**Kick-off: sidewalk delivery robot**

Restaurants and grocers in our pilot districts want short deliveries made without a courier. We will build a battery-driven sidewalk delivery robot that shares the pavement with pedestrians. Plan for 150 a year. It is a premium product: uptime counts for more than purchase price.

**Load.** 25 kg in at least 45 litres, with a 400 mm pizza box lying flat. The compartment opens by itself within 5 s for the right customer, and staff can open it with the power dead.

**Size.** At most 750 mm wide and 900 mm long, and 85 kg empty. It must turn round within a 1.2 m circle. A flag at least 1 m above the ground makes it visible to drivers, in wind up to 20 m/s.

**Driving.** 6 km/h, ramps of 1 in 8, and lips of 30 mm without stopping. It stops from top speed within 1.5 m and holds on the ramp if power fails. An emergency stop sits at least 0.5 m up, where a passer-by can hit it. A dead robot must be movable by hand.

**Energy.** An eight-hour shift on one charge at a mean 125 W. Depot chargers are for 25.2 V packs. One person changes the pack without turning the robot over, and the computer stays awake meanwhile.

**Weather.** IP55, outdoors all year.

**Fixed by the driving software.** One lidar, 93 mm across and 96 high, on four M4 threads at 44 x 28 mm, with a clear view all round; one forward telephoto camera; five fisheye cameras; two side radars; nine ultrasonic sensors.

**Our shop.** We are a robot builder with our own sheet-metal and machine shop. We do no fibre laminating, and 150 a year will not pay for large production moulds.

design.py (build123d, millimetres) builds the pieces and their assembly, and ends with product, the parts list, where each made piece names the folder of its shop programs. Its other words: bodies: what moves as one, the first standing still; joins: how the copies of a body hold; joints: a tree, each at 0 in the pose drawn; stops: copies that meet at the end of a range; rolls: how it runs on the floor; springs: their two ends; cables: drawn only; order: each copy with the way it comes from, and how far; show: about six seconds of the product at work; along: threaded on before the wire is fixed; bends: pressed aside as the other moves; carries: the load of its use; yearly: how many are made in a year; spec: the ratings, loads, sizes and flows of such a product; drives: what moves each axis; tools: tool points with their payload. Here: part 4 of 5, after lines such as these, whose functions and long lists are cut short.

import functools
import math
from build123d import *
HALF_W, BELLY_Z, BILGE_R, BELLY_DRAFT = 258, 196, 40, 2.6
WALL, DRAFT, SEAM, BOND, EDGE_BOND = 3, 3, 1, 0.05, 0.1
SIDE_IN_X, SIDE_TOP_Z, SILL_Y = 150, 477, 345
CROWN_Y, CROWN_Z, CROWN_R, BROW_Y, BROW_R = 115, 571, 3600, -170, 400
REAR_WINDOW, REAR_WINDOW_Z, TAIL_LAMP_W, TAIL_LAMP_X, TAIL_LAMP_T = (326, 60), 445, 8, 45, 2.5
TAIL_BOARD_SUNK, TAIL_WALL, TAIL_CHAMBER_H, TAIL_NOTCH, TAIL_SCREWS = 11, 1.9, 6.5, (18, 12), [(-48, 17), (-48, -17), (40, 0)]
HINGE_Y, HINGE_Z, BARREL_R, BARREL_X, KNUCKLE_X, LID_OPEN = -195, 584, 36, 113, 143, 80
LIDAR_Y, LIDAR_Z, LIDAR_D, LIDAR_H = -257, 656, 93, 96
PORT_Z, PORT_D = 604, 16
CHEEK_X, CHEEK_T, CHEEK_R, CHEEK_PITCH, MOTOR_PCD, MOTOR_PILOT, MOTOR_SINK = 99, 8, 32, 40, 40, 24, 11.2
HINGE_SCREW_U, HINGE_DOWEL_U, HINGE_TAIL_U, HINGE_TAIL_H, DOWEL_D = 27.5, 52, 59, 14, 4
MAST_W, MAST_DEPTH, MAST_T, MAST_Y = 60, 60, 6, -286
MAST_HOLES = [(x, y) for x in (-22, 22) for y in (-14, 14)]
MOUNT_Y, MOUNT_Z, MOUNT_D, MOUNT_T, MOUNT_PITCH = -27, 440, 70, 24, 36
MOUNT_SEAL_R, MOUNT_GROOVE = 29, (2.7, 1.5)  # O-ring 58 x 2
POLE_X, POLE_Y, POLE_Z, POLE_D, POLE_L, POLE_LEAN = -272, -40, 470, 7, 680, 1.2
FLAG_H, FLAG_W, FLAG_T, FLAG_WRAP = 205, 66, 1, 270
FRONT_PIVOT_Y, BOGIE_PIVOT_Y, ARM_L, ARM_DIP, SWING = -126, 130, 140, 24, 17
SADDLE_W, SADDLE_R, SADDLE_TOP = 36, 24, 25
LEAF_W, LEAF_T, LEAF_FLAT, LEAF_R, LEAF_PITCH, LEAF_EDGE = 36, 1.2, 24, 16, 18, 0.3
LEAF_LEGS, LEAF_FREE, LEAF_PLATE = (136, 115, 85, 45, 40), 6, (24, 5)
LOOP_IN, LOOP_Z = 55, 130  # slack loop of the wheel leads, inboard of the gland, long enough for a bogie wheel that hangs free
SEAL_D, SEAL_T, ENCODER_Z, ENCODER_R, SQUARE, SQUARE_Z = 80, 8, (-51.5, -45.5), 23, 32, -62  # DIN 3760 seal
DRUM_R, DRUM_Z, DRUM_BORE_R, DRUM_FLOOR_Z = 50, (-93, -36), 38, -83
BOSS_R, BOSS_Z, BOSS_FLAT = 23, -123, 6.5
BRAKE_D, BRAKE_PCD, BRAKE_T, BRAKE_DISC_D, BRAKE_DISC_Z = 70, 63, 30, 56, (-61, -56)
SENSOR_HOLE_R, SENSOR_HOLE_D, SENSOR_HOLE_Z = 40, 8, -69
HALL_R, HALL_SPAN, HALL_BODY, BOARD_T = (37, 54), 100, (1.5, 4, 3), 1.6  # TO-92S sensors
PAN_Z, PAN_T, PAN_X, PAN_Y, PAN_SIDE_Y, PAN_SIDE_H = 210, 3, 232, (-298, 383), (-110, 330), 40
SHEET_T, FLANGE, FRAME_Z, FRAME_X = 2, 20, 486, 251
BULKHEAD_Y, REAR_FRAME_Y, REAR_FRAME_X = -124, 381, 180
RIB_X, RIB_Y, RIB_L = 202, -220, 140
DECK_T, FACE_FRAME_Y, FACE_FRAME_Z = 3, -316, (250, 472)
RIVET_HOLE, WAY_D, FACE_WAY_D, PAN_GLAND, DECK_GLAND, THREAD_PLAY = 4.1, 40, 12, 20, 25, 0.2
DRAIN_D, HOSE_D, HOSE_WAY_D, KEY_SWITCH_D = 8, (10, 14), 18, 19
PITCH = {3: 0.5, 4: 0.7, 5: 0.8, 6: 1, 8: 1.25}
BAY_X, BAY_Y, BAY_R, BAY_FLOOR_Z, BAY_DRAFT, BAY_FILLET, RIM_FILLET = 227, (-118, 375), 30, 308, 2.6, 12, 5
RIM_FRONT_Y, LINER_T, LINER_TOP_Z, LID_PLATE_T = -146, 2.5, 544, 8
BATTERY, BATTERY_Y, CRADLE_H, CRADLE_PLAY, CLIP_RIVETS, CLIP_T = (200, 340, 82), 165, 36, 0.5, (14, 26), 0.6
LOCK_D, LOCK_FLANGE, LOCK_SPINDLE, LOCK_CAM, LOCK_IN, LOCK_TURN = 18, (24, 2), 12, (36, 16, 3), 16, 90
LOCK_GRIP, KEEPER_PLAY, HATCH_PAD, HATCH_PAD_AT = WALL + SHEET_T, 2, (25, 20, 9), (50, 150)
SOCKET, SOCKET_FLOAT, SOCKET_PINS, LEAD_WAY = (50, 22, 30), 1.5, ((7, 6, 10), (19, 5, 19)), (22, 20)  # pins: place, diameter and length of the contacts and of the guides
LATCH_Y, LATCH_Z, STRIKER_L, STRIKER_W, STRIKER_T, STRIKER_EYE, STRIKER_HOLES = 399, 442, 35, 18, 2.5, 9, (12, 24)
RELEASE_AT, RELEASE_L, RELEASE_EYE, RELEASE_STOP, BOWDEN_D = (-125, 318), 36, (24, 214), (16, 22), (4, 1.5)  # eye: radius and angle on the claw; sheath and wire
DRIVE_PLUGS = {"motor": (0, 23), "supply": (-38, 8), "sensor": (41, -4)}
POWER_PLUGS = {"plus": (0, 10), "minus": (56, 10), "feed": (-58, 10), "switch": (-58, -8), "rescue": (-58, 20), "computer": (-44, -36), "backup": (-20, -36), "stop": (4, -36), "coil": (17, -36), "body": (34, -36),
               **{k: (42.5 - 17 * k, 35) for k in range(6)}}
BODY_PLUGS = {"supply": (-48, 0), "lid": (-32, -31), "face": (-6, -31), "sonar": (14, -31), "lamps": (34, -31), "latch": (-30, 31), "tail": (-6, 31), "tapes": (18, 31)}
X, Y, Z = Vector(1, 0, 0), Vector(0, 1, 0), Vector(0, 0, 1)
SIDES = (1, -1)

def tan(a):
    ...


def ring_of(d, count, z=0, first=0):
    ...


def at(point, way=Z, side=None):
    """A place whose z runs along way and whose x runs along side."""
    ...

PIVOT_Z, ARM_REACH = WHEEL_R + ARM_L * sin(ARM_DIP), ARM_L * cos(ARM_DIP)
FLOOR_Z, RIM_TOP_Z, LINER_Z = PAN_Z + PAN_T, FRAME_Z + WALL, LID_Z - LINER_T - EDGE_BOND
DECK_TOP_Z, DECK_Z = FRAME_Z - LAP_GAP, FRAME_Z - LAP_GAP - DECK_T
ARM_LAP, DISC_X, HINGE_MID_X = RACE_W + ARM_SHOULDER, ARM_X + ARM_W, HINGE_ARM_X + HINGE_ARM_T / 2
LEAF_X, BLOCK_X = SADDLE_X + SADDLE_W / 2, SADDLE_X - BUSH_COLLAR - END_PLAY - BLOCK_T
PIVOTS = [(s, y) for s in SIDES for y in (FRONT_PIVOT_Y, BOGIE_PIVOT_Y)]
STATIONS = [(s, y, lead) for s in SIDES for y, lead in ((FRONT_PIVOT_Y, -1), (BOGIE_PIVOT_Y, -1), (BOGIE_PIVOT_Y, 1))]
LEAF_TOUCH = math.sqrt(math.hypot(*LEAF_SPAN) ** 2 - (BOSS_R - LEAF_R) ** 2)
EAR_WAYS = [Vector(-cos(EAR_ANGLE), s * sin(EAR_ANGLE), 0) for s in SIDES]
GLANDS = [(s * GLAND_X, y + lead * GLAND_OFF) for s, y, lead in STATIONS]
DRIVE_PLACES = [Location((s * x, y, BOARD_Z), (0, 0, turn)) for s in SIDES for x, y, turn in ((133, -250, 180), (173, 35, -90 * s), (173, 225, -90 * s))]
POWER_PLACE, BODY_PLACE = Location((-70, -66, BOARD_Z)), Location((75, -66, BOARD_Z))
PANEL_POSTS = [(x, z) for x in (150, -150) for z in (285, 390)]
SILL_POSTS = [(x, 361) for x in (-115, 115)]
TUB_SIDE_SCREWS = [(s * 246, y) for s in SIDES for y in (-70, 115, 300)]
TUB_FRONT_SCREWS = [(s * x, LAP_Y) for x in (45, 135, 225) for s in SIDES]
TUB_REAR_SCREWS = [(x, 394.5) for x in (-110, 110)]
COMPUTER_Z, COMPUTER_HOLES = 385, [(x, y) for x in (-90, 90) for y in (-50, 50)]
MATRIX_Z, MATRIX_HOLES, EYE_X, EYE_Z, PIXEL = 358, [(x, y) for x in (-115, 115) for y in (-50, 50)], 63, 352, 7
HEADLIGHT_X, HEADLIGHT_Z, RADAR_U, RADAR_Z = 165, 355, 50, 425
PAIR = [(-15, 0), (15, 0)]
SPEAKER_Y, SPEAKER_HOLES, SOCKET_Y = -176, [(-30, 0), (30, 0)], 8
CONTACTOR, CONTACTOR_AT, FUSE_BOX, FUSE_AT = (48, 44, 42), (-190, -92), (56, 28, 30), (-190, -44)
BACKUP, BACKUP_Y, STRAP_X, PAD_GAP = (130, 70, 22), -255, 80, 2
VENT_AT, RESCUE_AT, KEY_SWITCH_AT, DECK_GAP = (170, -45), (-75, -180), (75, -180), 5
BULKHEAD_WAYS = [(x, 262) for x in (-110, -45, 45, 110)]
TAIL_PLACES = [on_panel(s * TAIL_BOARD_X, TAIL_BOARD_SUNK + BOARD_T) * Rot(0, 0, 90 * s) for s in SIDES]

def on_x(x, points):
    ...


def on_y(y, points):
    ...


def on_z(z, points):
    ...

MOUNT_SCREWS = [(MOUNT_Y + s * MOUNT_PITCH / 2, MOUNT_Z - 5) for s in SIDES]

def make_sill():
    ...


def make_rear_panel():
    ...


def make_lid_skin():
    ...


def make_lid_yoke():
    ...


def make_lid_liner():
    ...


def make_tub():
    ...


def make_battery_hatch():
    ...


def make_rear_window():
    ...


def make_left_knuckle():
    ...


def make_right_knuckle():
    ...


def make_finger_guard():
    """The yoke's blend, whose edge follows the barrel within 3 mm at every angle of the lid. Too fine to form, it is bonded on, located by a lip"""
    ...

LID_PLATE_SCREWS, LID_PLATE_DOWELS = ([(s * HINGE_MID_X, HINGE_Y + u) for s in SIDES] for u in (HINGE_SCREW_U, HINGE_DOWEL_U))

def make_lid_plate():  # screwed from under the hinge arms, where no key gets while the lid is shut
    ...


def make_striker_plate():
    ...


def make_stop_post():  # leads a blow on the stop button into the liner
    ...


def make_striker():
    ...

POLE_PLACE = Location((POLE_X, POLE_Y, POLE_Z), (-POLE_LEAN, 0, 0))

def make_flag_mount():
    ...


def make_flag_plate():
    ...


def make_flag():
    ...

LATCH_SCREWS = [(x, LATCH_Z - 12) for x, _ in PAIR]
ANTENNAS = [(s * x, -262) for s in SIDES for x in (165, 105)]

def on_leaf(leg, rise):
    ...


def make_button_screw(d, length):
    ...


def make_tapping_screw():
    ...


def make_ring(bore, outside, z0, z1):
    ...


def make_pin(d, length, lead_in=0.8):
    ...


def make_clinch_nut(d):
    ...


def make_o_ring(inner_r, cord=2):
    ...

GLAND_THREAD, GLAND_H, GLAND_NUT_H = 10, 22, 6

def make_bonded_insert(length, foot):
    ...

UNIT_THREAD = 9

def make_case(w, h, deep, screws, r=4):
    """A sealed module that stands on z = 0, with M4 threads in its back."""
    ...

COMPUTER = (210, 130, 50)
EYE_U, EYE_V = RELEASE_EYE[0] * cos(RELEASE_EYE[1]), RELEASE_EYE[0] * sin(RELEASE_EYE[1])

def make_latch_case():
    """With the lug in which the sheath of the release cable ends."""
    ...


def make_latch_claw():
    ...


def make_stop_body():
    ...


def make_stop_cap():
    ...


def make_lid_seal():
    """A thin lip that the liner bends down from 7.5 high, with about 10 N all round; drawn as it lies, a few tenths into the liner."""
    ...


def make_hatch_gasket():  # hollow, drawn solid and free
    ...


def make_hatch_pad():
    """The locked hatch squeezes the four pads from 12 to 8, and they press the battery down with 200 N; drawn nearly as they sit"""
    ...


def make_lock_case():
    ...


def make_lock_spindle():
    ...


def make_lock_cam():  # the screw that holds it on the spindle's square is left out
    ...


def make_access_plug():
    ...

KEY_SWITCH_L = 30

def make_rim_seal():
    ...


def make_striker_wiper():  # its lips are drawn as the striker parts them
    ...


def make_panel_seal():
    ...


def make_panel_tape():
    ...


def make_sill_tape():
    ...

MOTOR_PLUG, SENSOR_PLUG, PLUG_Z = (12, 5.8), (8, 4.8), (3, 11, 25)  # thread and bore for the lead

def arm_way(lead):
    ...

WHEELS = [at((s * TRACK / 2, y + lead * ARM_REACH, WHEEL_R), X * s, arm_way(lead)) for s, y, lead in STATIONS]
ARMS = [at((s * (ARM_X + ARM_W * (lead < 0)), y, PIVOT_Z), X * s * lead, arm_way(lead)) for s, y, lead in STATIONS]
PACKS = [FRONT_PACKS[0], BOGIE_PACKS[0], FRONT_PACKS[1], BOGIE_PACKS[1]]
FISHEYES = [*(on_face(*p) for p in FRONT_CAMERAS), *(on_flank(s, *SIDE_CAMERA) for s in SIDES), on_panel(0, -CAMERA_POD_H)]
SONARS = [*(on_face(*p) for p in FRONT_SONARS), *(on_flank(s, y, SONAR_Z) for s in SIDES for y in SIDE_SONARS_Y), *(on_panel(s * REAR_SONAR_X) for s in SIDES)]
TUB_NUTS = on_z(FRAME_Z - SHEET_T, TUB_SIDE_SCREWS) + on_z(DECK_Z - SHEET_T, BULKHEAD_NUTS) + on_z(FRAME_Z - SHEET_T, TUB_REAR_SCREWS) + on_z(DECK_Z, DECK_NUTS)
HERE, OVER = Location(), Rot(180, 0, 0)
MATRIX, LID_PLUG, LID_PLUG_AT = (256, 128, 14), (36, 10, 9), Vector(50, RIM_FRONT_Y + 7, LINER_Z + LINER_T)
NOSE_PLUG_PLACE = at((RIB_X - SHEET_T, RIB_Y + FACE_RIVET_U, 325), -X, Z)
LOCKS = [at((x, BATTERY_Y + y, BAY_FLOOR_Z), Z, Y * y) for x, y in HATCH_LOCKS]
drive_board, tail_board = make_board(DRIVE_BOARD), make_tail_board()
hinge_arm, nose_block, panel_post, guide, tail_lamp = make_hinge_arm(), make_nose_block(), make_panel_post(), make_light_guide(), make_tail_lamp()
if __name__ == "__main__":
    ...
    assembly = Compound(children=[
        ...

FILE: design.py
        *[at((s * (PAN_X + SHEET_T), 110, SIDE_TOP_Z), X * s, Y) * make_case(430, 8, 2, (), 1) for s in SIDES],  # LED tape
        HERE * make_flag_mount(),  # Flag mount-1
        at((-HALF_W - MOUNT_GROOVE[1] / 2, MOUNT_Y, MOUNT_Z), X) * make_o_ring(MOUNT_SEAL_R),  # Mount seal-1
        *[at(p, X) * make_ring(5, 6, -8, 0) for p in on_x(-HALF_W, MOUNT_SCREWS)],  # Mount insert
        at((WALL - HALF_W, MOUNT_Y, MOUNT_SCREWS[0][1]), X, Y) * make_flag_plate(),  # Flag plate-1
        *[at(p, X) * make_button_screw(5, 12) for p in on_x(WALL + SHEET_T - HALF_W, MOUNT_SCREWS)],  # Mount screw
        POLE_PLACE * make_pin(POLE_D, POLE_L),  # Flag pole-1
        POLE_PLACE * Pos(0, 0, POLE_L - FLAG_H) * make_flag(),  # Flag-1
        HERE * make_sill(),  # Sill-1
        *[Pos(s * (SIDE_IN_X - SEAM / 2), 0, 0) * make_sill_tape() for s in SIDES],  # Sill tape
        *[at(p, -Z) * make_bonded_insert(PAN_Z - BELLY_Z - WALL, 24) for p in on_z(PAN_Z, SILL_POSTS)],  # Sill insert
        *[Pos(p) * make_button_screw(5, 10) for p in on_z(FLOOR_Z, SILL_POSTS)],  # Sill screw
        HERE * make_rear_panel(),  # Rear panel-1
        HERE * make_panel_tape(),  # Panel tape-1
        HERE * make_panel_seal(),  # Panel seal-1
        *[at((0, 0, z), Z * x, X * x) * panel_post for x, z in PANEL_POSTS],  # Panel post
        *[at(p, -Y) * make_ring(5, 6, -8, 0) for p in on_y(REAR_FRAME_Y + SHEET_T, PANEL_POSTS)],  # Panel insert
        *[at(p, -Y) * make_button_screw(5, 10) for p in on_y(REAR_FRAME_Y, PANEL_POSTS)],  # Panel screw
        HERE * make_rear_window(),  # Rear window-1
        *[at((0, 0, REAR_WINDOW_Z * (1 - s)), Z * s, X * s) * tail_lamp for s in SIDES],  # Tail lens
        *[place * tail_board for place in TAIL_PLACES],  # Tail board
        *[place * at(p, -Z) * make_tapping_screw() for place in TAIL_PLACES for p in on_z(0, TAIL_SCREWS)],  # Tail screw
        at((0, REAR_FRAME_Y + SHEET_T, LATCH_Z), Y, X) * make_latch_case(),  # Latch case-1
        at((0, REAR_FRAME_Y + SHEET_T, LATCH_Z), Y, X) * make_latch_claw(),  # Latch claw-1
        *[at(p, -Y) * make_button_screw(4, 10) for p in on_y(REAR_FRAME_Y, LATCH_SCREWS)],  # Latch screw
        HERE * make_tub(),  # Tub-1
        HERE * make_rim_seal(),  # Rim seal-1
        Pos(0, LATCH_Y, FRAME_Z) * make_striker_wiper(),  # Striker wiper-1
        *[at(p, -Z) * make_clinch_nut(4) for p in TUB_NUTS],  # Tub nut
        *[Pos(p) * make_button_screw(4, 10) for p in on_z(RIM_TOP_Z, TUB_SIDE_SCREWS + TUB_REAR_SCREWS)],  # Tub screw
        *[Pos(p) * make_button_screw(4, 16) for p in on_z(RIM_TOP_Z, TUB_FRONT_SCREWS)],  # Deck screw
        Pos(0, 0, RIM_TOP_Z) * make_lid_seal(),  # Lid seal-1
        Pos(0, BATTERY_Y, BAY_FLOOR_Z) * make_battery_hatch(),  # Battery hatch-1
        Pos(0, BATTERY_Y, BAY_FLOOR_Z) * make_hatch_gasket(),  # Hatch gasket-1
        *[Pos(i * HATCH_PAD_AT[0], BATTERY_Y + j * HATCH_PAD_AT[1], BAY_FLOOR_Z) * make_hatch_pad() for i in SIDES for j in SIDES],  # Hatch pad
        *[place * make_lock_case() for place in LOCKS],  # Lock case
        *[place * make_lock_spindle() for place in LOCKS],  # Lock spindle
        *[place * make_lock_cam() for place in LOCKS],  # Lock cam
        HERE * make_lid_liner(),  # Lid liner-1
        Pos(0, CROWN_Y, LINER_TOP_Z - LINER_T) * make_access_plug(),  # Access plug-1
        Pos(0, 0, LINER_TOP_Z) * make_lid_plate(),  # Lid plate-1
        *[at(p, -Z) * make_button_screw(6, 35) for p in on_z(LINER_TOP_Z - HINGE_TAIL_H, LID_PLATE_SCREWS)],  # Lid screw
        Pos(0, LATCH_Y, LINER_Z) * make_striker(),  # Striker-1
        Pos(0, LATCH_Y, LINER_Z + LINER_T) * make_striker_plate(),  # Striker plate-1
        *[at((x, LATCH_Y, LINER_Z - STRIKER_T), -Z) * make_button_screw(3, 10) for x in STRIKER_HOLES],  # Striker screw
        *[Pos(x, LATCH_Y, LINER_Z + LINER_T + SHEET_T) * make_clinch_nut(3) for x in STRIKER_HOLES],  # Striker nut
        HERE * make_lid_skin(),  # Lid skin-1
        HERE * make_lid_yoke(),  # Lid yoke-1
        HERE * make_finger_guard(),  # Finger guard-1
        HERE * make_left_knuckle(),  # Left knuckle-1
        HERE * make_right_knuckle(),  # Right knuckle-1
        Pos(0, CROWN_Y, CROWN_Z) * make_stop_body(),  # Stop switch-1
        Pos(0, CROWN_Y, CROWN_Z) * make_stop_cap(),  # Stop cap-1
        Pos(0, CROWN_Y, LINER_TOP_Z) * make_stop_post(),  # Stop post-1
        Pos(LID_PLUG_AT) * make_case(*LID_PLUG, (), 2),  # Lid plug-1
        Pos(0, CROWN_Y, CROWN_Z - WALL - BOND) * make_ring(22, 29, -6, 0),  # Stop nut-1
    ])


# ---- Cables
def run(body, d, *points):
    """Way points along straight runs whose corners are rounded to a little over three diameters."""
    points = [Vector(p) for p in points]
    legs = [b - a for a, b in zip(points, points[1:])]
    room = [leg.length / (1 if k in (0, len(legs) - 1) else 2) - 0.3 for k, leg in enumerate(legs)]
    way = [(points[0], legs[0])]
    for k, (corner, before, after) in enumerate(zip(points[1:], legs, legs[1:])):
        back = min(3.6 * d * tan(before.get_angle(after) / 2) + 1, room[k], room[k + 1])
        way += [(corner - before.normalized() * back, before), (corner + after.normalized() * back, after)]
    return through(body, *way, (points[-1], legs[-1]))


def through(body, *way):
    return [[body, [round(v, 2) for v in Vector(p)], [round(v, 3) for v in Vector(heading).normalized()]] for p, heading in way]


def cable(d, *parts):
    return {"d": d, "finish": "black rubber", "through": [point for part in parts for point in part]}


def wire(d, *points):
    return cable(d, run("frame", d, *points))


def spot(place, x, y, z):
    return (place * Pos(x, y, z)).position


def plug(place, where, height, aside=0):
    """From a board's socket up to the height at which the cable runs."""
    foot = spot(place, where[0] + aside, where[1], BOARD_T + 1)
    return [foot, (foot.X, foot.Y, height)]


def bulkhead_way(k, dx, z, reach=-215):
    x = BULKHEAD_WAYS[k][0] + dx
    return [(x, BULKHEAD_Y + 16, z), (x, reach, z)]


def behind(place, depth, more):
    return [spot(place, 0, 0, -depth), spot(place, 0, 0, -depth - more)]


def computer_side(s, z, y=-160):
    return [(s * 140, y, z), (s * COMPUTER[0] / 2, y, z)]


HANDS = ("left", "right")
PLACES = [f"{hand} {end}" for hand in HANDS for end in ("front", "middle", "rear")]
COMPUTER_FOOT, MAIN_Z = COMPUTER_Z - COMPUTER[1] / 2, FLOOR_Z + LEAD_WAY[1]
LID_PLUG_ENDS = [LID_PLUG_AT + (s * LID_PLUG[0] / 2, 0, LID_PLUG[2] / 2) for s in SIDES]
NOSE_PLUG_ENDS = [spot(NOSE_PLUG_PLACE, s * LID_PLUG[0] / 2, 0, LID_PLUG[2] / 2) for s in SIDES]
CABLES = []
for k, ((s, y, lead), name, place, (gx, gy), board) in enumerate(zip(STATIONS, PLACES, WHEELS, GLANDS, DRIVE_PLACES)):
    inward, away = X * -s, arm_way(lead)
    leads = [(5.5, "motor", (-2.4, 0), [(spot(place, 36, 0, -22.3), -away), (spot(place, 17, 0, -19), -away), (spot(place, -1, 0, -37), inward), *((spot(place, 0, 0, BOSS_Z + z), inward) for z in (10, -PLUG_Z[2] - 2))]),
             (4.5, "sensor", (2.8, 0), [(spot(place, -SENSOR_HOLE_R, 0, z), inward) for z in (DRUM_Z[0], BOSS_Z - PLUG_Z[2])])]
    # Encoder and brake end in the carrier's socket.
    CABLES += [cable(2.2, run(f"{name} arm", 2.2, *(spot(place, -r, v, z) for r, z in (*way, (SENSOR_HOLE_R, DRUM_FLOOR_Z), (SENSOR_HOLE_R, DRUM_Z[0])))))
               for v, way in ((1.15, [(DRUM_BORE_R - 1.5, ENCODER_Z[0]), (DRUM_BORE_R - 1.5, SENSOR_HOLE_Z - 2)]), (-1.15, [(BRAKE_D / 2 + 1.1, SENSOR_HOLE_Z - 3)]))]
    for d, socket, (dx, dy), inside in leads:
        gland = Vector(gx + s * dx, gy + dy, 0)
        loop = ((gx - s * LOOP_IN, (inside[-1][0].Y + gy) / 2, LOOP_Z), (0, -lead, 1))
        CABLES.append(cable(d, through(f"{name} arm", *inside, loop), run("frame", d, gland + Z * 178, gland + Z * 256, *plug(board, DRIVE_PLUGS[socket], 256)[::-1])))
    # Drive bus, safe rail and CAN pair
    height = (262, 267, 274)[k % 3]
    source, sink = plug(POWER_PLACE, POWER_PLUGS[k], height), plug(board, DRIVE_PLUGS["supply"], height)
    between = [(s * 110, -75, height), (s * 110, -160, height)] if k % 3 == 0 else [(s * 148, -22, height)]
    CABLES.append(wire(6, *source, *between, *sink[::-1]))

CABLES += [
    # Single cores of 16 mm2 on bolted lugs: socket, main fuse, contactor, plus stud; minus stud, socket.
    wire(8, (-4.2, SOCKET_Y - SOCKET[1] / 2, MAIN_Z), (-4.2, FUSE_AT[1], MAIN_Z), (FUSE_AT[0] + FUSE_BOX[0] / 2, FUSE_AT[1], MAIN_Z)),
    wire(8, (FUSE_AT[0] - 15, FUSE_AT[1] - FUSE_BOX[1] / 2, MAIN_Z), (FUSE_AT[0] - 15, CONTACTOR_AT[1] + CONTACTOR[1] / 2, MAIN_Z)),
    wire(8, (CONTACTOR_AT[0] + CONTACTOR[0] / 2, CONTACTOR_AT[1], MAIN_Z + 12), (-140, CONTACTOR_AT[1], MAIN_Z + 12), spot(POWER_PLACE, *POWER_PLUGS["plus"], BOARD_T + 6)),
    wire(8, (4.2, SOCKET_Y - SOCKET[1] / 2, MAIN_Z), (4.2, -24, MAIN_Z), spot(POWER_PLACE, *POWER_PLUGS["minus"], BOARD_T + 6)),
    wire(3.5, *plug(POWER_PLACE, POWER_PLUGS["feed"], 258), (FUSE_AT[0] - 15, FUSE_AT[1], 258), (FUSE_AT[0] - 15, FUSE_AT[1], FLOOR_Z + FUSE_BOX[2])),
    wire(2.5, *plug(POWER_PLACE, POWER_PLUGS["coil"], 242), (-60, -122, 242), (-150, -122, 242), (CONTACTOR_AT[0] + CONTACTOR[0] / 2, CONTACTOR_AT[1] - 14, 242)),
    wire(6, *plug(POWER_PLACE, POWER_PLUGS["switch"], 264), *bulkhead_way(0, -8, 264, -160), (*KEY_SWITCH_AT, 264), (*KEY_SWITCH_AT, PAN_Z + KEY_SWITCH_L)),
    wire(4, *plug(POWER_PLACE, POWER_PLUGS["computer"], 252), (-114, -160, 252), (-90, -160, 290), (-90, -160, COMPUTER_FOOT)),
    wire(3, *plug(POWER_PLACE, POWER_PLUGS["backup"], 254), *bulkhead_way(1, -8, 254, -180), (-53, -200, 224), (-53, BACKUP_Y + BACKUP[1] / 2, 224)),
    wire(5, *plug(POWER_PLACE, POWER_PLUGS["body"], 248), *plug(BODY_PLACE, BODY_PLUGS["supply"], 248)[::-1]),
    wire(3, (*RESCUE_AT, PAN_Z + 10), (*RESCUE_AT, 252), (-58, -228, 252), (-58, -228, FLOOR_Z + BACKUP[2])),
    wire(3.5, (RESCUE_AT[0] - 3.5, RESCUE_AT[1], PAN_Z + 10), (RESCUE_AT[0] - 3.5, RESCUE_AT[1], 258), *bulkhead_way(0, 6, 258, -150)[::-1], *plug(POWER_PLACE, POWER_PLUGS["rescue"], 258)[::-1]),
    wire(2.5, (0, SPEAKER_Y, FLOOR_Z + 26), (0, SPEAKER_Y, 270), (0, -160, 295), (0, -160, COMPUTER_FOOT)),
    wire(4, *plug(BODY_PLACE, BODY_PLUGS["face"], 270), *bulkhead_way(2, 6, 270, -230), (0, -270, MATRIX_Z), (0, FACE_FRAME_Y, MATRIX_Z)),
    wire(4, *plug(BODY_PLACE, BODY_PLUGS["lid"], 256), (43, -215, 256), (73, -215, 436), (73, HINGE_Y, 461), (73, HINGE_Y, 520), (65, HINGE_Y, 545), (65, HINGE_Y, HINGE_Z - 21)),
    wire(4.5, (-38, -250, LIDAR_Z), (-38, -250, 570), (-2.5, -205, 525), (-2.5, -205, 453), (-140, -205, 453), *computer_side(-1, 425)),
    wire(3, (0, MAST_Y + MAST_T + 24, PORT_Z), (0, -238, PORT_Z), (2.5, -238, 555), (2.5, -205, 520), (2.5, -205, 456), (140, -205, 456), *computer_side(1, 425)),
    wire(3, *plug(BODY_PLACE, BODY_PLUGS["latch"], 250), (114, -24, 250), (114, 345, 256), (120, 365, 256), (120, 392, 256), (60, 392, 400), (50, 390, LATCH_Z), (22, 390, LATCH_Z)),
    # With no power at all, the key under the tail pulls the claw open, and the lid is lifted against its slip clutch.
    cable(BOWDEN_D[0], run("frame", 2 * BOWDEN_D[0], (*RELEASE_AT, PAN_Z + RELEASE_L), (*RELEASE_AT, 270), (-116, 404, 270), (EYE_U, LATCH_Y, 380), (EYE_U, LATCH_Y, LATCH_Z - RELEASE_STOP[1] + 4))),
    cable(BOWDEN_D[1], through("frame", ((EYE_U, LATCH_Y, LATCH_Z - RELEASE_STOP[1] + 4), Z)), through("claw", ((EYE_U, LATCH_Y, LATCH_Z - EYE_V), Z))),
    # The nose carries its own harness, outside the ribs; its ends are plugged in through the bulkhead's windows once the nose is on.
    wire(3, *plug(BODY_PLACE, BODY_PLUGS["sonar"], 252), *bulkhead_way(3, -6, 252, NOSE_PLUG_ENDS[1].Y), NOSE_PLUG_ENDS[1] - Z * 55, NOSE_PLUG_ENDS[1]),
    wire(2.5, NOSE_PLUG_ENDS[0], NOSE_PLUG_ENDS[0] + Z * 40, (165, -138, 383), (165, -138, 330), (220, -138, 330), *behind(SONARS[3], 19, 22)[::-1]),
    wire(2.5, *plug(BODY_PLACE, BODY_PLUGS["tail"], 244, 4), (118, -28, 244), (118, 345, 262), (124, 365, 266), (124, 394, 266), (100, 392, 400), *behind(SONARS[7], 19, 16)[::-1]),
    wire(2.5, *behind(SONARS[7], 19, 14), (50, 393, 405), (-50, 393, 405), *behind(SONARS[8], 19, 14)[::-1]),
    wire(3, spot(FISHEYES[4], -11, 0, -14), (0, 415, 350), (-124, 402, 300), (-124, 402, 266), (-124, 365, 266), (-114, 345, 262), (-114, -15, 262), (-102, -70, 270), (-102, -150, 270), (-70, -150, 295), (-70, -150, COMPUTER_FOOT)),
    cable(2.5, run("lid", 2.5, (0, CROWN_Y - 11, 557), (0, 10, 555), (0, LID_PLUG_AT.Y, 550), LID_PLUG_ENDS[1] - X * 32, LID_PLUG_ENDS[1])),
    cable(2.5, run("lid", 2.5, LID_PLUG_ENDS[0], LID_PLUG_ENDS[0] + X * 20, (134, -160, 516), (137, HINGE_Y, 548), (137, HINGE_Y, HINGE_Z), (CHEEK_X, HINGE_Y, HINGE_Z)),
          run("frame", 2.5, (CHEEK_X - 5, HINGE_Y, HINGE_Z), (83, HINGE_Y, HINGE_Z), (83, HINGE_Y, 545), (77.5, HINGE_Y, 520), (77.5, HINGE_Y, 463), (77.5, -212, 446), (-42, -210, 268), *bulkhead_way(1, 3, 268)[:1], *plug(POWER_PLACE, POWER_PLUGS["stop"], 268)[::-1]))]
for k, s in enumerate(SIDES):
    way = 3 if s > 0 else 2
    CABLES += [
        wire(3, spot(FISHEYES[k], s * 11, 0, -14), spot(FISHEYES[k], s * 47, 0, -14), (s * 212, -260, 456), (s * 212, -138, 456), (s * 165, -138, 456), *computer_side(s, 410, -142)),
        wire(3, *behind(FISHEYES[2 + k], 22, 14), (s * 208, -138, 462), (s * 150, -138, 462), *computer_side(s, 438, -142)),
        wire(3, (s * 212, RIB_Y + RADAR_U, RADAR_Z - 25), (s * 212, RIB_Y + RADAR_U, 375), (s * 212, -138, 360), *computer_side(s, 360, -142)),
        wire(2.5, *plug(BODY_PLACE, BODY_PLUGS["lamps"], 273, 2 * s), *bulkhead_way(way, 2 * s, 273, -235), (s * HEADLIGHT_X, -285, HEADLIGHT_Z), (s * HEADLIGHT_X, FACE_FRAME_Y, HEADLIGHT_Z)),
        wire(2.5, *behind(SONARS[3 + 2 * k], 19, 16), *behind(SONARS[4 + 2 * k], 19, 14)[::-1]),
        wire(2.5, *behind(SONARS[4 + 2 * k], 19, 16), spot(SONARS[2 * k], s * 102, 0, -13), spot(SONARS[2 * k], s * 9.5, 0, -13)),
        wire(2.5, spot(SONARS[2 * k], -s * 9.5, 0, -13), spot(SONARS[1], s * 9.5, 0, -13)),
        wire(2, *plug(BODY_PLACE, BODY_PLUGS["tapes"], 278, 2 * s), (s * 190, -14, 278), (s * 222, 10, 279), (s * 244, 10, 292), (s * 244, 10, 445), (s * 235.5, 10, 462), (s * 235.5, 10, SIDE_TOP_Z - 4)),
        wire(3, *plug(BODY_PLACE, BODY_PLUGS["tail"], 256, 1.5 * s - 2.5), (s * 110, -18, 256), (s * 110, 345, 258), (s * 131, 365, 260), (s * 131, 394, 260), (s * 122, 396, 410),
             *(spot(TAIL_PLACES[k], TAIL_NOTCH[0] - u, 0, z) for u, z in ((10, -14), (10, BOARD_T + 1), (-1, BOARD_T + 1)))),
        *(wire(2.5, (x, y, DECK_TOP_Z), (x, y, 450), *computer_side(s, 392 - 14 * n)) for n, (x, y) in enumerate(ANTENNAS[2 * k: 2 * k + 2]))]


# ---- The product
def each(name, count, first=1):
    return [f"{name}-{k}" for k in range(first, first + count)]


def nth(k, *names):
    return [f"{name}-{k + 1}" for name in names]


def set_of(k, name, count):
    return each(name, count, k * count + 1)


def put(copies, way=None, travel=40):
    step = {"put": [copies] if isinstance(copies, str) else copies}
    return step if way is None else {**step, "from": [round(v, 5) for v in way], "travel": travel}


def group(name, *steps):
    return {"group": name, "steps": list(steps)}


def joined(copies, other, how):
    return [[copy, other, how] for copy in copies]


def made(material, finish, *names):
    return {name: {"folder": name.lower().replace(" ", "_"), "material": material, "finish": finish} for name in names}


def standard(what, *names, finish="stainless steel"):
    return {name: {"bought": what, "finish": finish} for name in names}


def unit(what, finish, grams, **more):
    return {"bought": what, "finish": finish, "grams": grams, **more}


def threads(spots, d=4, z0=0, z1=UNIT_THREAD, male=False, pitch=None):
    return [{"male": male, "d": d, "pitch": pitch or PITCH[d], "from": [p[0], p[1], z0], "to": [p[0], p[1], z1]} for p in spots]


WHITE, DARK = "#f1f2f4 plastic", "#26272a plastic"
HUB_MOTOR = "frameless outer-rotor motor 105 x 30, 27 slots 30 poles, 24 V 150 W, 6 N m rated 18 N m peak, with thermistor"
BRAKE = "spring-applied power-off brake 70 mm with floating disc, 24 V 10 W to release and 2 W to hold, 8 N m"
LIDAR = "64-beam lidar with its scan motor, 12 V 14 W, IP68"
GEARMOTOR = "planetary gear motor 52 mm, 24 V 20 W, 546:1, IP65, with 25 N m slip clutch at its keyed shaft, brake and Hall encoder"
LATCH = "servo rotary latch 12 V 3 W with open-collector Hall sensor and a mechanical override by cable"
STOP = "emergency stop switch 22 mm, 2 NC, short body, IP65"
LED_PANEL = "LED matrix panel 256 x 128, 5 V 4 W"
ENCODER = "magnetic ring encoder 4096 counts, 5 V"
PIVOT_BEARING = "sealed double-row angular-contact ball bearing 3205-2RS, 25 x 52 x 20.6"
CAM_LOCK = "flush quarter-turn compression lock 18 mm with 5 mm of pull, IP65, worked with a key"
IN_LINE = "keyed sealed in-line connector, 4 poles 3 A, on an adhesive base"
LAYERS = ("main", "second", "third", "fourth", "fifth")
PIECES = {
    **made("aluminium 5052-H32", "black paint", "Pan", "Face frame"),
    **made("aluminium 5052-H32", "aluminium", "Left frame", "Right frame", "Bulkhead", "Rear frame", "Nose rib", "Deck", "Battery cradle", "Backup strap", "Striker plate", "Flag plate"),
    **made("aluminium 6061-T6", "aluminium", "Motor cheek", "Pin cheek", "Sensor bracket", "Carrier", "Axle sleeve", "Bogie spacer"),
    **made("aluminium 7075-T6", "aluminium", "Lid plate", "Hinge arm"),
    **made("aluminium 6061-T6", "black anodised", "Shaft block", "Saddle", "Arm", "Hub", "Motor cover", "End disc", "Arm spacer"),
    **made("aluminium 7075-T6", "black anodised", "Cross shaft", "Spring clamp"),
    **made("spring steel", "blackened steel", *(f"{end} {layer} leaf" for end in ("Front", "Bogie") for layer in LAYERS)),
    **made("stainless steel 304", "stainless steel", "Axle clamp", "Striker", "Hinge pin"),
    **made("alloy steel 42CrMo4", "zinc steel", "Axle"),
    **made("rubber NR", "#2c2c2e rubber", "Tyre"),
    **made("ASA", "#38393c plastic", "Hub cap"),
    **made("ASA", WHITE, "Left panel", "Right panel", "Sill", "Nose", "Rear panel", "Lid skin", "Lid yoke", "Turret"),
    **made("ABS", DARK, "Tub", "Lid liner", "Battery hatch"),
    **made("PC", "#101214 clear", "Face window"),
    **made("acrylic", "#e8455a plastic", "Light guide"),
    **made("resin", "#d8606c plastic", "Tail lens"),
    **made("PA12", "#f1f2f4 paint", "Left knuckle", "Right knuckle", "Finger guard", "Turret head"),
    **made("PA12", DARK, "Left window", "Right window", "Left sonar strip", "Right sonar strip", "Rear window", "Flag mount", "Pivot cover", "Bogie cover", "Nose block", "Panel post", "Stop post"),
    **made("PA12", "#1c2236 plastic", "Antenna window"),
    **made("fabric", "#d8202e cloth", "Flag"),
    **made("foam", "black rubber", "Deck gasket"),
    **made("FR4", "green", "Hall board", "Drive board", "Power board", "Body board", "Tail board"),
    **standard("RIVET 4x5", "Side rivet", "Floor rivet", "Deck rivet", finish="aluminium"),
    **standard("RIVET 4x4", "Corner rivet", "Face rivet", finish="aluminium"),
    **standard("RIVET 4x2.6", "Clip rivet"),
    **standard("CLINCH M6", "Buffer nut"),
    **standard("CLINCH M4", "Strap nut", "Turret nut", "Tub nut"),
    **standard("STANDOFF M3x8", "Standoff"),
    **standard("INSERT M5x8", "Nose insert", "Mount insert", "Panel insert", finish="brass"),
    **{name: unit(f"split cable gland M{d} x 1.5 for made-up leads, with face gasket and two-hole insert, IP66", "black plastic", d - 6, material="PA6", threads=threads([(0, 0)], d, 0, -GLAND_THREAD, True, 1.5))
       for name, d in (("Gland", PAN_GLAND), ("Deck gland", DECK_GLAND))},
    **{name: unit(f"lock nut M{d} x 1.5", "black plastic", 3, material="PA6", threads=threads([(0, 0)], d, 0, GLAND_NUT_H, False, 1.5)) for name, d in (("Gland nut", PAN_GLAND), ("Deck nut", DECK_GLAND))},
    **standard("ISO4035 M12x1.5", "Floor nut"),
    **standard("CLINCH M3", "Striker nut"),
    **standard("ISO7380 M3x6", "Board screw"),
    **standard("ISO7380 M3x10", "Striker screw"),
    **standard("ISO7380 M4x8", "Strap screw", "Face screw", "Radar screw", "Turret screw"),
    **standard("ISO7380 M4x10", "Floor screw", "Computer screw", "Bracket screw", "Latch screw", "Tub screw"),
    **standard("ISO7380 M4x12", "Cover screw", "Socket screw", "Lidar screw", "Camera screw", "Cheek screw"),
    **standard("ISO7380 M4x16", "Deck screw"),
    **standard("ISO7380 M5x10", "Side screw", "Sill screw", "Panel screw"),
    **standard("ISO7380 M5x12", "Nose screw", "Mount screw"),
    **standard("ISO7380 M6x35", "Lid screw"),
    **standard("ISO7380 M5x18", "Saddle screw"),
    **standard("ISO7380 M8x20", "Block screw"),
    **standard("ISO4762 M3x35", "Brake screw"),
    **standard("ISO4762 M6x20", "Clamp screw"),
    **standard("ISO4762 M8x20", "Arm screw"),
    **standard("ISO10642 M5x16", "Motor screw"),
    **standard("ISO10642 M6x20", "End screw"),
    **standard("ISO4026 M6x10", "Hinge set screw"),
    **standard("ISO4026 M8x12", "Block set screw"),
    **standard("TAPPING 2.9x9.5", "Head screw", "Tail screw"),
    **standard("ISO2338 4x16", "Lid dowel"),
    **standard("ISO2338 6x12", "Block dowel"),
    "Front stop pin": unit("hardened stainless dowel pin ISO 8734 16 x 100", "stainless steel", 155, material="stainless steel 420"),
    "Bogie stop pin": unit("hardened stainless dowel pin ISO 8734 16 x 80", "stainless steel", 124, material="stainless steel 420"),
    "Stop sleeve": unit("polyurethane tube 16 x 26 x 45, 90 Shore A", "black rubber", 18, material="rubber"),
    "Pivot inner ring": unit(PIVOT_BEARING, "steel", 55),
    "Pivot outer ring": unit(PIVOT_BEARING, "steel", 125),
    **standard("BEARING 6203", "Bearing inner ring", "Bearing outer ring", finish="steel"),
    **standard("ORING 117x2", "Cover seal", finish="black rubber"),
    **standard("ORING 58x2", "Mount seal", finish="black rubber"),
    **standard("ORING 17x2", "Axle seal", finish="black rubber"),
    **standard("ORING 92x3", "Lidar seal", finish="black rubber"),

    "Shaft seal": unit("springless radial shaft seal 50 x 80 x 8", "black rubber", 40, material="rubber NBR"),
    "Saddle bush": unit("polymer flange bush 30 x 34 x 12", "grey plastic", 4, material="PA6"),
    "Hinge bush": unit("polymer flange bush 12 x 14 x 9", "grey plastic", 1, material="PA6"),
    "Thrust washer": unit("polymer thrust washer 32 x 54 x 1.5", "grey plastic", 3, material="PA6"),
    "Buffer": unit("rubber buffer 25 x 25, 70 Shore A, with M6 stud", "black rubber", 24, material="rubber NR", threads=threads([(0, 0)], 6, 0, 10, True)),
    "Gasket spacer": unit("aluminium spacer 4.5 x 8 x 4", "aluminium", 0.4, material="aluminium 6061-T6"),
    "Frame grommet": unit("rubber grommet for a 40 mm hole", "black rubber", 3, material="rubber EPDM"),
    **{name: unit("membrane grommet for a 32 mm hole, sealing on 20 to 26 mm, IP67", "black rubber", 3, material="rubber EPDM") for name in ("Side grommet", "Left nose grommet", "Right nose grommet")},
    "Hose grommet": unit("rubber grommet for an 18 mm hole", "black rubber", 1, material="rubber EPDM"),
    "Cradle grommet": unit("rubber grommet for a 22 mm hole", "black rubber", 1, material="rubber EPDM"),
    "Access plug": unit("rubber blanking grommet for a 44 mm hole", "black rubber", 7, material="rubber EPDM"),
    "Floor drain": unit("push-in duckbill drain for an 8 mm hole", "black rubber", 1, material="rubber EPDM"),
    "Drain spout": unit("hose barb 10 mm with bonding flange", "black plastic", 2, material="PA6"),
    "Drain hose": unit("EPDM hose 10 x 14 x 275", "black rubber", 25, material="rubber EPDM"),
    "Key switch": unit("key switch 19 mm with three positions (run, off, tow), 30 V 10 A, IP67", "stainless steel", 45, threads=threads([(0, 0)], KEY_SWITCH_D, 0, 14, True, 1)),
    "Release lock": unit("keyed cable-release lock 19 mm with its Bowden cable, 20 mm of pull, IP67", "stainless steel", 70, threads=threads([(0, 0)], KEY_SWITCH_D, 0, 14, True, 1)),
    "Switch nut": unit("panel nut M19 x 1", "stainless steel", 3, threads=threads([(0, 0)], KEY_SWITCH_D, 0, 3, False, 1)),
    "Lock case": unit(CAM_LOCK, "stainless steel", 15),
    "Lock spindle": unit(CAM_LOCK, "stainless steel", 12),
    "Lock cam": unit(CAM_LOCK, "stainless steel", 11),
    "Hatch gasket": unit("hollow EPDM sponge profile 5 x 5, 0.05 N a mm, self-adhesive", "black rubber", 9, material="foam"),
    "Vent": unit("membrane vent M12 x 1.5", "black plastic", 2, material="PA6", threads=threads([(0, 0)], 12, 0, 10, True, 1.5)),
    "Lead grommet": unit("oval rubber grommet for a 15 x 7 slot", "black rubber", 1, material="rubber EPDM"),
    "Motor socket": unit("keyed hybrid socket M12, 3 poles of 18 A and 6 for signals, IP67", "black plastic", 8, threads=threads([(0, 0)], 12, *PLUG_Z[:2], True, 1)),
    "Motor plug": unit("keyed hybrid plug M12, 3 poles of 18 A and 6 for signals, IP67", "black plastic", 10, threads=threads([(0, 0)], 12, PLUG_Z[0], PLUG_Z[1] + 2, False, 1)),
    "Sensor socket": unit("keyed socket M8, 6 poles of 1.5 A, IP67", "black plastic", 4, threads=threads([(0, 0)], 8, *PLUG_Z[:2], True, 1)),
    "Sensor plug": unit("keyed plug M8, 6 poles of 1.5 A, IP67", "black plastic", 5, threads=threads([(0, 0)], 8, PLUG_Z[0], PLUG_Z[1] + 2, False, 1)),
    "Rescue socket": unit("keyed panel socket M12 with cap, 30 V 4 A, IP67", "black plastic", 12, threads=threads([(0, 0)], 12, 0, 10, True, 1.5)),
    "Lid plug": unit(IN_LINE, "black plastic", 5),
    "Nose plug": unit(IN_LINE, "black plastic", 5),
    "Strap pad": unit("EPDM sponge pad 100 x 24 x 3, self-adhesive", "black rubber", 1, material="foam"),
    "Hatch pad": unit("microcellular polyurethane foam pad 25 x 20 x 12, 100 kPa at a third, self-adhesive", "black rubber", 2, material="foam"),
    "Jaw seal": unit("EPDM sponge profile 7 x 11, self-adhesive", "black rubber", 2, material="foam"),
    "Deck seal": unit("EPDM sponge strip 3 x 7.5, 4.5 wide at the windows, self-adhesive", "black rubber", 5, material="foam"),
    "Rim seal": unit("EPDM sponge strip 3 x 5, 9 wide at the tail, self-adhesive", "black rubber", 7, material="foam"),
    "Striker wiper": unit("slit EPDM membrane 30 x 32 x 1, self-adhesive", "black rubber", 1, material="rubber EPDM", flexible=True),
    "Panel seal": unit("EPDM sponge strip 3 x 13, self-adhesive", "black rubber", 4, material="foam"),
    "Flank tape": unit("EPDM sponge tape 4 x 1.5 x 330, self-adhesive", "black rubber", 1, material="foam"),
    "Sill tape": unit("EPDM sponge tape 4 x 1.5 x 60, self-adhesive", "black rubber", 0.2, material="foam"),
    "Panel tape": unit("EPDM sponge tape 3 x 2.5, 1.7 thick at the sides, folded at the light guides, self-adhesive", "black rubber", 2, material="foam"),
    "Belly seal": unit("EPDM sponge profile 7 x 15, self-adhesive", "black rubber", 60, material="foam"),
    "Nose seal": unit("EPDM sponge profile 7 x 9, self-adhesive", "black rubber", 20, material="foam"),
    "Lid seal": unit("EPDM lip profile 7 x 7.5 with a 1 mm lip, 50 Shore A, self-adhesive", "black rubber", 42, material="rubber EPDM", flexible=True),
    "Side insert": unit("bonding fastener, M5 collar 21 mm on a 32 mm head", "stainless steel", 19, material="stainless steel 316", threads=threads([(0, 0)], 5, 0, 9.5)),
    "Sill insert": unit("bonding fastener, M5 collar 11 mm on a 24 mm head", "stainless steel", 10, material="stainless steel 316", threads=threads([(0, 0)], 5, 0, 9.5)),
    "Battery clip": unit("spring retaining clip 30 x 0.6", "stainless steel", 12, material="stainless spring steel 301", flexible=True),
    "Flag pole": unit("pultruded glass fibre rod 7 x 680", "#26272a plastic", 50),
    "Stator core": unit(HUB_MOTOR, "steel", 860),
    "Stator winding": unit(HUB_MOTOR, "copper", 340),
    "Magnet ring": unit(HUB_MOTOR, "steel", 550),
    "Encoder ring": unit(ENCODER, "black plastic", 18),
    "Hall sensor": unit("Hall latch DRV5013 in TO-92, 5 V", "black plastic", 0.1),
    "Encoder head": unit(ENCODER, "black plastic", 5),
    "Brake magnet": unit(BRAKE, "zinc steel", 560),
    "Brake disc": unit(BRAKE, "#4a4038 plastic", 20),
    "Battery": unit("lithium-ion battery pack 7S13P 25.2 V 65 Ah 1638 Wh, 120 A peak, with protection board, fuse and thermistor", "#30343a plastic", 9100),
    "Backup battery": unit("lithium-ion battery pack 7S1P 25.2 V 3 Ah with protection board, charger and thermistor", "#2a5caa plastic", 380),
    "Battery socket": unit("blind-mate battery connector 120 A with guide pins, floating 1.5 mm", "black plastic", 55, threads=threads(PAIR)),
    "Contactor": unit("sealed DC contactor 120 A, coil 24 V 2 W, with switched precharge", "black plastic", 190, threads=threads(PAIR)),
    "Main fuse": unit("covered holder with bolt-down fuse 100 A 32 V", "black plastic", 55, threads=threads(PAIR)),
    "Speaker": unit("waterproof speaker 50 mm, 8 ohm 2 W", "black plastic", 70, threads=threads(SPEAKER_HOLES)),
    "Computer": unit("fanless ARM computer 24 V 35 W with Ethernet switch, CAN, LTE, Wi-Fi, GNSS and inertial unit", "#232426 paint", 2100, threads=threads(COMPUTER_HOLES)),
    "LED matrix": unit(LED_PANEL, "black plastic", 220, threads=threads(MATRIX_HOLES)),
    "Eye": unit(LED_PANEL, "#ff2a2a plastic", 4),
    "Headlight": unit("LED headlight module 12 V 2 W", "#45484d plastic", 45, threads=threads(PAIR)),
    "Radar": unit("77 GHz radar module 12 V 2 W", "black plastic", 70, threads=threads(PAIR)),
    "Antenna": unit("self-adhesive puck antenna 44 mm", "black plastic", 30),
    "Fisheye camera": unit("sealed fisheye camera module, 190 degrees, 12 V 1 W, lead at the side", "black plastic", 25),
    "Tele camera": unit("sealed telephoto camera module 12 V 1 W", "black plastic", 55, threads=threads(PAIR)),
    "Port glass": unit("coated glass window 16 x 2", "smoked clear", 1, material="glass"),
    "Sonar": unit("potted ultrasonic sensor, RS485, 12 V 0.2 W, with flying leads", "black plastic", 12),
    "Lidar body": unit(LIDAR, "#c9cbce paint", 300, threads=threads(MAST_HOLES)),
    "Lidar window": unit(LIDAR, "#0b0b0d plastic", 50),
    "Lidar rotor": unit(LIDAR, "black plastic", 150),
    "Lid motor": unit(GEARMOTOR, "zinc steel", 1450, threads=threads(ring_of(MOTOR_PCD, 4, 0, 45), 5, 0, -10)),
    "Lid motor shaft": unit(GEARMOTOR, "steel", 45),
    "Latch case": unit(LATCH, "black plastic", 55, threads=threads([(x, LATCH_Z - z) for x, z in LATCH_SCREWS])),
    "Latch claw": unit(LATCH, "stainless steel", 14),
    "LED tape": unit("red LED tape 430 mm, 12 V 2 W, self-adhesive", "white plastic", 12),
    "Stop switch": unit(STOP, "black plastic", 25, threads=threads([(0, 0)], 22, 0, -12, True, 1)),
    "Stop cap": unit(STOP, "#b01c38 plastic", 20),
    "Stop nut": unit("panel nut M22 x 1", "black plastic", 2, threads=threads([(0, 0)], 22, 0, -6, False, 1)),
}

BODIES = {"frame": ["Pan-1"]}
JOINS, JOINTS, STOPS, SPRINGS, DRIVES, WHEEL_STEPS, SADDLE_STEPS = [], [], [], [], [], [], []

for k, (s, y) in enumerate(PIVOTS):
    end, out = ("Front", "Bogie")[k % 2], X * s
    pin, *leaves = nth(k // 2, f"{end} stop pin", *(f"{end} {layer} leaf" for layer in LAYERS))
    seat, sleeve, plate = nth(k, "Saddle", "Stop sleeve", "Spring clamp")
    bushes, bolts = set_of(k, "Saddle bush", 2), set_of(k, "Saddle screw", 2)
    JOINS += [*joined([pin, *bushes], seat, "press"), [sleeve, pin, "press"], [*nth(k, "Block dowel", "Shaft block"), "press"]]
    SADDLE_STEPS += [group(f"saddle {k + 1}", put(seat), put(bushes[0], -out), put(bushes[1], out), put(pin, out, 90), put(sleeve, out, 60), *(put(leaf, Z, 20) for leaf in leaves), put(plate, Z), put(bolts, Z)),
                     put(f"@saddle {k + 1}", out, 120)]
    bearing = [on_leaf(min(leg, LEAF_TOUCH), layer * LEAF_T) for layer, leg in enumerate(LEAF_LEGS)]
    tips = [[list(spot(PACKS[k], -lead * u, 0, v)) for lead in (-1, 1)] for u, v in bearing]
    hand = HANDS[k // 2]
    # Only the main leaf touches the carrier; each of the others presses on the leaf under it
    if end == "Front":
        SPRINGS += [{"copy": leaf, "from": ["frame", [s * LEAF_X, y, PIVOT_Z + SADDLE_TOP]], "to": [f"{hand} front arm", tip[0]]} for leaf, tip in zip(leaves, tips)]
    else:
        BODIES[f"{hand} bogie"] = [seat, plate, pin, sleeve, *bushes, *leaves, *bolts]
        JOINTS.append({"name": f"{hand} bogie", "type": "hinge", "on": "frame", "moves": f"{hand} bogie", "at": [s * LEAF_X, y, PIVOT_Z], "axis": [1, 0, 0], "range": [-SWING, SWING]})
        SPRINGS += [{"copy": leaf, "from": [f"{hand} middle arm", tip[0]], "to": [f"{hand} rear arm", tip[1]]} for leaf, tip in zip(leaves, tips)]
        STOPS += [{"joint": f"{hand} bogie", "at": lead * SWING, "between": nth(3 * (k // 2) + n, "Carrier", "Buffer")} for n, lead in ((1, -1), (2, 1))]

for k, ((s, y, lead), name, place) in enumerate(zip(STATIONS, PLACES, WHEELS)):
    out, away, front = X * s, arm_way(lead), k % 3 == 0
    c = {piece: f"{piece}-{k + 1}" for piece in PIECES}
    inner, outer, cover_screws, arm_screws, clamp_screws = (set_of(k, *what) for what in (("Bearing inner ring", 2), ("Bearing outer ring", 2), ("Cover screw", 6), ("Arm screw", 2), ("Clamp screw", 2)))
    brake_screws, halls = set_of(k, "Brake screw", 3), set_of(k, "Hall sensor", 3)
    BODIES[f"{name} arm"] = nth(k, "Arm", "Pivot outer ring", "Carrier", "Axle", "Axle sleeve", "Axle seal", "Lead grommet", "Motor socket", "Motor plug", "Sensor socket", "Sensor plug", "Axle clamp", "Stator core",
                                "Stator winding", "Hall board", "Encoder head", "Brake magnet", "Shaft seal") + inner + arm_screws + clamp_screws + brake_screws + halls
    BODIES[f"{name} wheel"] = nth(k, "Hub", "Magnet ring", "Motor cover", "Cover seal", "Tyre", "Hub cap", "Encoder ring", "Brake disc") + outer + cover_screws
    JOINTS += [{"name": f"{name} arm", "type": "hinge", "on": "frame" if front else f"{HANDS[k // 3]} bogie", "moves": f"{name} arm", "at": list((ARMS[k] * Pos(0, 0, ARM_LAP / 2)).position), "axis": [lead, 0, 0], "range": [-SWING, SWING]},
               {"name": f"{name} wheel", "type": "hinge", "on": f"{name} arm", "moves": f"{name} wheel", "at": list(place.position), "axis": [1, 0, 0]}]
    STOPS += [{"joint": f"{name} arm", "at": SWING, "between": [c["Carrier"], c["Buffer"]]},
              {"joint": f"{name} arm", "at": -SWING, "between": [c["Arm"], *nth(PIVOTS.index((s, y)), "Stop sleeve")]}]
    DRIVES.append({"joint": f"{name} wheel", "by": [c["Stator core"], c["Magnet ring"]], "rated": 6, "peak": 18, "speed": 1275, "brake": True})
    JOINS += [[c["Pivot outer ring"], c["Arm"], "press"], [c["Hall board"], c["Stator winding"], "glue"], *joined(halls, c["Hall board"], "solder"), *joined(halls, c["Stator core"], "glue"),
              *joined(nth(k, "Encoder head", "Sensor socket"), c["Carrier"], "glue"), [c["Shaft seal"], c["Carrier"], "press"], [c["Encoder ring"], c["Motor cover"], "glue"], [outer[0], c["Motor cover"], "press"],
              [c["Stator core"], c["Axle"], "press"], *joined(nth(k, "Lead grommet", "Motor socket"), c["Axle"], "glue"),
              *joined(nth(k, "Magnet ring", "Hub cap"), c["Hub"], "glue"), *joined([outer[1], c["Tyre"]], c["Hub"], "press")]
    ears = [(place * Pos(way)).position - place.position for way in EAR_WAYS]
    WHEEL_STEPS.append([
        group(f"{name} stator", put(c["Axle"]), put(c["Lead grommet"], away), put(c["Motor socket"], -out), put(nth(k, "Stator core", "Stator winding"), out, 70), put(halls, -out, 20), put(c["Hall board"], -out, 20)),
        group(f"{name} cover", put(c["Motor cover"]), put([inner[0], outer[0]], out), put(c["Cover seal"], out, 15), put(c["Encoder ring"], -out)),
        group(f"{name} motor", put(c["Hub"]), put([inner[1], outer[1]], -out, 70), put(c["Magnet ring"], -out, 50), put(c["Tyre"], -out, 70), put(f"@{name} stator", -out, 80), put(f"@{name} cover", -out, 130),
              put(cover_screws, -out), put(c["Hub cap"], out), put(c["Axle sleeve"], -out, 100)),
        group(name, put(c["Carrier"]), put(c["Axle seal"], out, 60), put(c["Sensor socket"], -out), put(nth(k, "Brake magnet", "Brake disc"), out, 60), put(brake_screws, out, 60), put(c["Encoder head"], out),
              put(c["Shaft seal"], out), put(c["Arm"], -away), put(nth(k, "Pivot inner ring", "Pivot outer ring"), out * -lead), *(put(bolt, way) for bolt, way in zip(arm_screws, ears)),
              put(f"@{name} motor", out, 110), put(c["Axle clamp"], away), put(clamp_screws, away), put(nth(k, "Motor plug", "Sensor plug"), -out)),
        put(f"@{name}", out, 120)])

LID = ["Lid liner-1", "Lid plate-1", "Lid skin-1", "Lid yoke-1", "Finger guard-1", "Left knuckle-1", "Right knuckle-1", "Striker-1", "Stop switch-1", "Stop cap-1", "Stop nut-1", "Hinge pin-1", "Lid motor shaft-1",
       *each("Hinge arm", 2), *each("Hinge set screw", 2), *each("Lid screw", 2), *each("Lid dowel", 2), *each("Striker screw", 2), *each("Striker nut", 2), *nth(0, "Striker plate", "Stop post", "Lid plug", "Access plug")]
BODIES |= {"lid": LID, "claw": ["Latch claw-1"], "lidar": ["Lidar rotor-1"], "hatch": ["Battery hatch-1", "Hatch gasket-1", *each("Hatch pad", 4), *each("Lock case", 2)], "battery": ["Battery-1"],
           "rear cam": nth(0, "Lock spindle", "Lock cam"), "front cam": nth(1, "Lock spindle", "Lock cam")}
UNLOCKED = 45
LID_UP = {"latch": UNLOCKED, "lid": LID_OPEN}
HATCH_FREE = {**LID_UP, "rear lock": LOCK_TURN, "front lock": LOCK_TURN}
JOINTS += [
    {"name": "latch", "type": "hinge", "on": "frame", "moves": "claw", "at": [0, LATCH_Y - 8, LATCH_Z], "axis": [0, -1, 0], "range": [0, UNLOCKED]},
    {"name": "lid", "type": "hinge", "on": "frame", "moves": "lid", "at": [CHEEK_X, HINGE_Y, HINGE_Z], "axis": [1, 0, 0], "range": [0, LID_OPEN], "holds_by": ["Lid motor-1", "Lid motor shaft-1"], "after": {"latch": UNLOCKED}},
    {"name": "lidar scan", "type": "hinge", "on": "frame", "moves": "lidar", "at": [0, LIDAR_Y, LIDAR_Z + LIDAR_H / 2], "axis": [0, 0, 1]},
    *({"name": f"{end} lock", "type": "hinge", "on": "hatch", "moves": f"{end} cam", "at": list(place.position), "axis": [0, 0, 1], "range": [0, LOCK_TURN], "holds_by": nth(k, "Lock case", "Lock spindle")}
      for k, (end, place) in enumerate(zip(("rear", "front"), LOCKS))),
    {"name": "hatch", "type": "slide", "on": "frame", "moves": "hatch", "at": [0, BATTERY_Y, BAY_FLOOR_Z], "axis": [0, 0, 1], "range": [0, 500], "comes_out": True, "holds_by": "hand", "after": HATCH_FREE},
    # The two clips catch the battery at home and the locked hatch holds it down; on its way out the hand carries it.
    {"name": "battery", "type": "slide", "on": "frame", "moves": "battery", "at": [0, BATTERY_Y, FLOOR_Z + CRADLE_H / 2], "axis": [0, 0, 1], "range": [0, 290], "comes_out": True, "holds_by": "hand",
     "after": {**HATCH_FREE, "hatch": 500}}]
DRIVES += [{"joint": "lid", "by": ["Lid motor-1", "Lid motor shaft-1"], "rated": 15, "peak": 25, "speed": 30, "brake": True},
           {"joint": "latch", "by": ["Latch case-1", "Latch claw-1"], "rated": 0.5, "peak": 1, "speed": 150},
           {"joint": "lidar scan", "by": ["Lidar body-1", "Lidar rotor-1"], "rated": 0.01, "peak": 0.03, "speed": 3600}]
JOINS += [
    *joined(each("Buffer nut", 6) + each("Standoff", 32) + each("Strap nut", 2), "Pan-1", "press"), *joined(nth(0, "Belly seal", "Nose seal") + each("Jaw seal", 2), "Pan-1", "glue"),
    *([*nth(0, seal, piece), "glue"] for seal, piece in (("Strap pad", "Backup strap"), ("Deck seal", "Deck"), ("Deck gasket", "Deck"), ("Rim seal", "Tub"), ("Striker wiper", "Tub"), ("Panel seal", "Rear panel"), ("Panel tape", "Rear panel"))),
    ["Flank tape-1", "Left panel-1", "glue"], ["Flank tape-2", "Right panel-1", "glue"], *joined(each("Sill tape", 2), "Sill-1", "glue"),
    *([f"{('Pivot', 'Bogie')[k % 2]} cover-{k // 2 + 1}", f"End disc-{k + 1}", "glue"] for k in range(4)),
    *joined(each("Tub nut", 3), "Left frame-1", "press"), *joined(each("Tub nut", 3, 4), "Right frame-1", "press"), *joined(each("Tub nut", 4, 7), "Bulkhead-1", "press"), *joined(each("Tub nut", 2, 11), "Rear frame-1", "press"),
    *joined(each("Turret nut", 4) + each("Tub nut", 2, 13), "Deck-1", "press"), *joined(each("Antenna", 4), "Deck-1", "glue"),
    *joined(each("Nose block", 4) + nth(0, "Face window", "Left window", "Right window", "Left sonar strip", "Right sonar strip", "Antenna window"), "Nose-1", "glue"),
    *([*nth(k, "Nose insert", "Nose block"), "press"] for k in range(4)), *([*nth(k, "Panel insert", "Panel post"), "press"] for k in range(4)), *joined(each("Mount insert", 2), "Flag mount-1", "press"),
    *joined(each("Fisheye camera", 2) + each("Sonar", 3), "Face window-1", "glue"), ["Fisheye camera-3", "Left window-1", "glue"], ["Fisheye camera-4", "Right window-1", "glue"],
    *joined(each("Sonar", 2, 4), "Left sonar strip-1", "glue"), *joined(each("Sonar", 2, 6), "Right sonar strip-1", "glue"),
    *joined(["Fisheye camera-5", *each("Sonar", 2, 8), *each("Tail lens", 2)], "Rear window-1", "glue"), *joined(["Rear window-1", *each("Panel post", 4)], "Rear panel-1", "glue"),
    *joined(each("Side insert", 4) + ["Light guide-1"], "Left panel-1", "glue"), *joined(each("Side insert", 4, 5) + ["Light guide-2"], "Right panel-1", "glue"), *joined(each("Sill insert", 2), "Sill-1", "glue"),
    ["LED tape-1", "Left frame-1", "glue"], ["LED tape-2", "Right frame-1", "glue"], *joined(["Flag mount-1", "Flag-1"], "Flag pole-1", "glue"), ["Port glass-1", "Turret-1", "glue"], ["Lid seal-1", "Tub-1", "glue"],
    *joined(["Lid plate-1", "Lid skin-1", "Lid yoke-1", "Stop post-1", "Lid plug-1", "Striker plate-1"], "Lid liner-1", "glue"), *joined(each("Eye", 2), "LED matrix-1", "solder"),
    *joined(each("Striker nut", 2), "Striker plate-1", "press"), *joined(["Hatch gasket-1", *each("Hatch pad", 4), *each("Lock case", 2)], "Battery hatch-1", "glue"), ["Nose plug-1", "Nose rib-1", "glue"],
    *joined(each("Drain spout", 2), "Deck-1", "glue"), *([*nth(k, "Drain hose", "Drain spout"), "press"] for k in range(2)),
    *([*nth(k, "Lid dowel", "Hinge arm"), "press"] for k in range(2)), ["Finger guard-1", "Lid yoke-1", "glue"], ["Left knuckle-1", "Hinge arm-1", "snap"], ["Right knuckle-1", "Hinge arm-2", "snap"]]

ORDER = [
    put("Pan-1"), put(each("Buffer nut", 6), Z), put(each("Standoff", 32) + each("Strap nut", 2) + nth(0, "Vent", "Rescue socket", "Key switch", "Release lock"), -Z), put(each("Floor nut", 2) + each("Switch nut", 2), Z),
    put(["Belly seal-1", "Nose seal-1"], -Z), put(each("Jaw seal", 2), -Z), put(each("Gland", 6), -Z), put(each("Gland nut", 6), Z), put(each("Floor drain", 2) + each("Hose grommet", 2), Z),
    # Each shaft lines up its two blocks before they are screwed down, and the set screws come last.
    *(step for k in range(2) for step in (group(f"shaft {k + 1}", put(nth(k, "Cross shaft")), put(nth(k, "Shaft block"), X, 120), put(nth(k + 2, "Shaft block"), -X, 120),
                                                put(nth(k, "Block dowel") + nth(k + 2, "Block dowel"), Z)), put(f"@shaft {k + 1}", -Z))),
    put(each("Block screw", 8), Z), put(each("Block set screw", 2), Y), put(each("Block set screw", 2, 3), -Y),
    group("cradle", put("Battery cradle-1"), put("Cradle grommet-1", -Y), *(put(copies, X * s) for k, s in enumerate(SIDES) for copies in (nth(k, "Battery clip"), set_of(k, "Clip rivet", 2)))), put("@cradle", Z),
    group("bulkhead", put("Bulkhead-1"), put(each("Tub nut", 4, 7), -Z, 15), put(each("Frame grommet", 4), -Y)), put("@bulkhead", Z),
    group("rear frame", put("Rear frame-1"), put(each("Tub nut", 2, 11), -Z, 15), put(each("Frame grommet", 2, 5), -Y), put(["Latch case-1", "Latch claw-1"], Y), put(each("Latch screw", 2), -Y)), put("@rear frame", Z),
    put(each("Nose rib", 2), Z), put(each("Floor rivet", 14), Z),
    *(step for k, (s, hand) in enumerate(zip(SIDES, ("Left", "Right"))) for step in (
        group(f"{hand} frame", put(f"{hand} frame-1"), put(set_of(k, "Tub nut", 3), -Z, 15), put(nth(k, "LED tape"), X * s)), put(f"@{hand} frame", X * s), put(set_of(k, "Side rivet", 4), X * s),
        put(nth(k, "Radar"), X * s), put(set_of(k, "Radar screw", 2), X * -s))),
    put(each("Corner rivet", 4), Y), put("Nose plug-1", -X),
    *SADDLE_STEPS, put("Arm spacer-1", X), put("Arm spacer-2", -X),
    group("strap", put("Backup strap-1"), put("Strap pad-1", -Z)),
    put(nth(0, "Speaker", "Contactor", "Main fuse", "Battery socket", "Backup battery"), Z), put(each("Floor screw", 6) + each("Socket screw", 2), -Z, 25), put("@strap", Z), put(each("Strap screw", 2), Z),
    put([*each("Drive board", 6), "Power board-1", "Body board-1"], Z), put(each("Board screw", 32), Z),
    put("Computer-1", -Y), put(each("Computer screw", 4), Y),
    group("face", put("Face frame-1"), put(["LED matrix-1", *each("Eye", 2)], -Y), put(each("Headlight", 2), -Y), put(each("Face screw", 8), Y)), put("@face", -Y, 60), put(each("Face rivet", 2), X), put(each("Face rivet", 2, 3), -X),
    group("mast", put("Sensor bracket-1"), put(["Lidar body-1", "Lidar window-1", "Lidar rotor-1"], Z), put(each("Lidar screw", 4), -Z), put("Tele camera-1", Y), put(each("Camera screw", 2), -Y)),
    group("lid drive", put("Motor cheek-1"), put(["Lid motor-1", "Lid motor shaft-1"], X), put(each("Motor screw", 4), -X)),
    group("lid pivot", put("Pin cheek-1"), put("Hinge bush-1", -X), put("Hinge pin-1", -X)),
    group("deck", put("Deck-1"), put("Deck seal-1", -Y), put(each("Turret nut", 4) + each("Tub nut", 2, 13), -Z), put(each("Deck gland", 2) + each("Antenna", 4), Z), put(each("Deck nut", 2) + each("Drain spout", 2), -Z),
          put("@mast", Z), put("@lid drive", Y, 80), put("@lid pivot", Z), put(each("Bracket screw", 4) + each("Cheek screw", 4), -Z)),
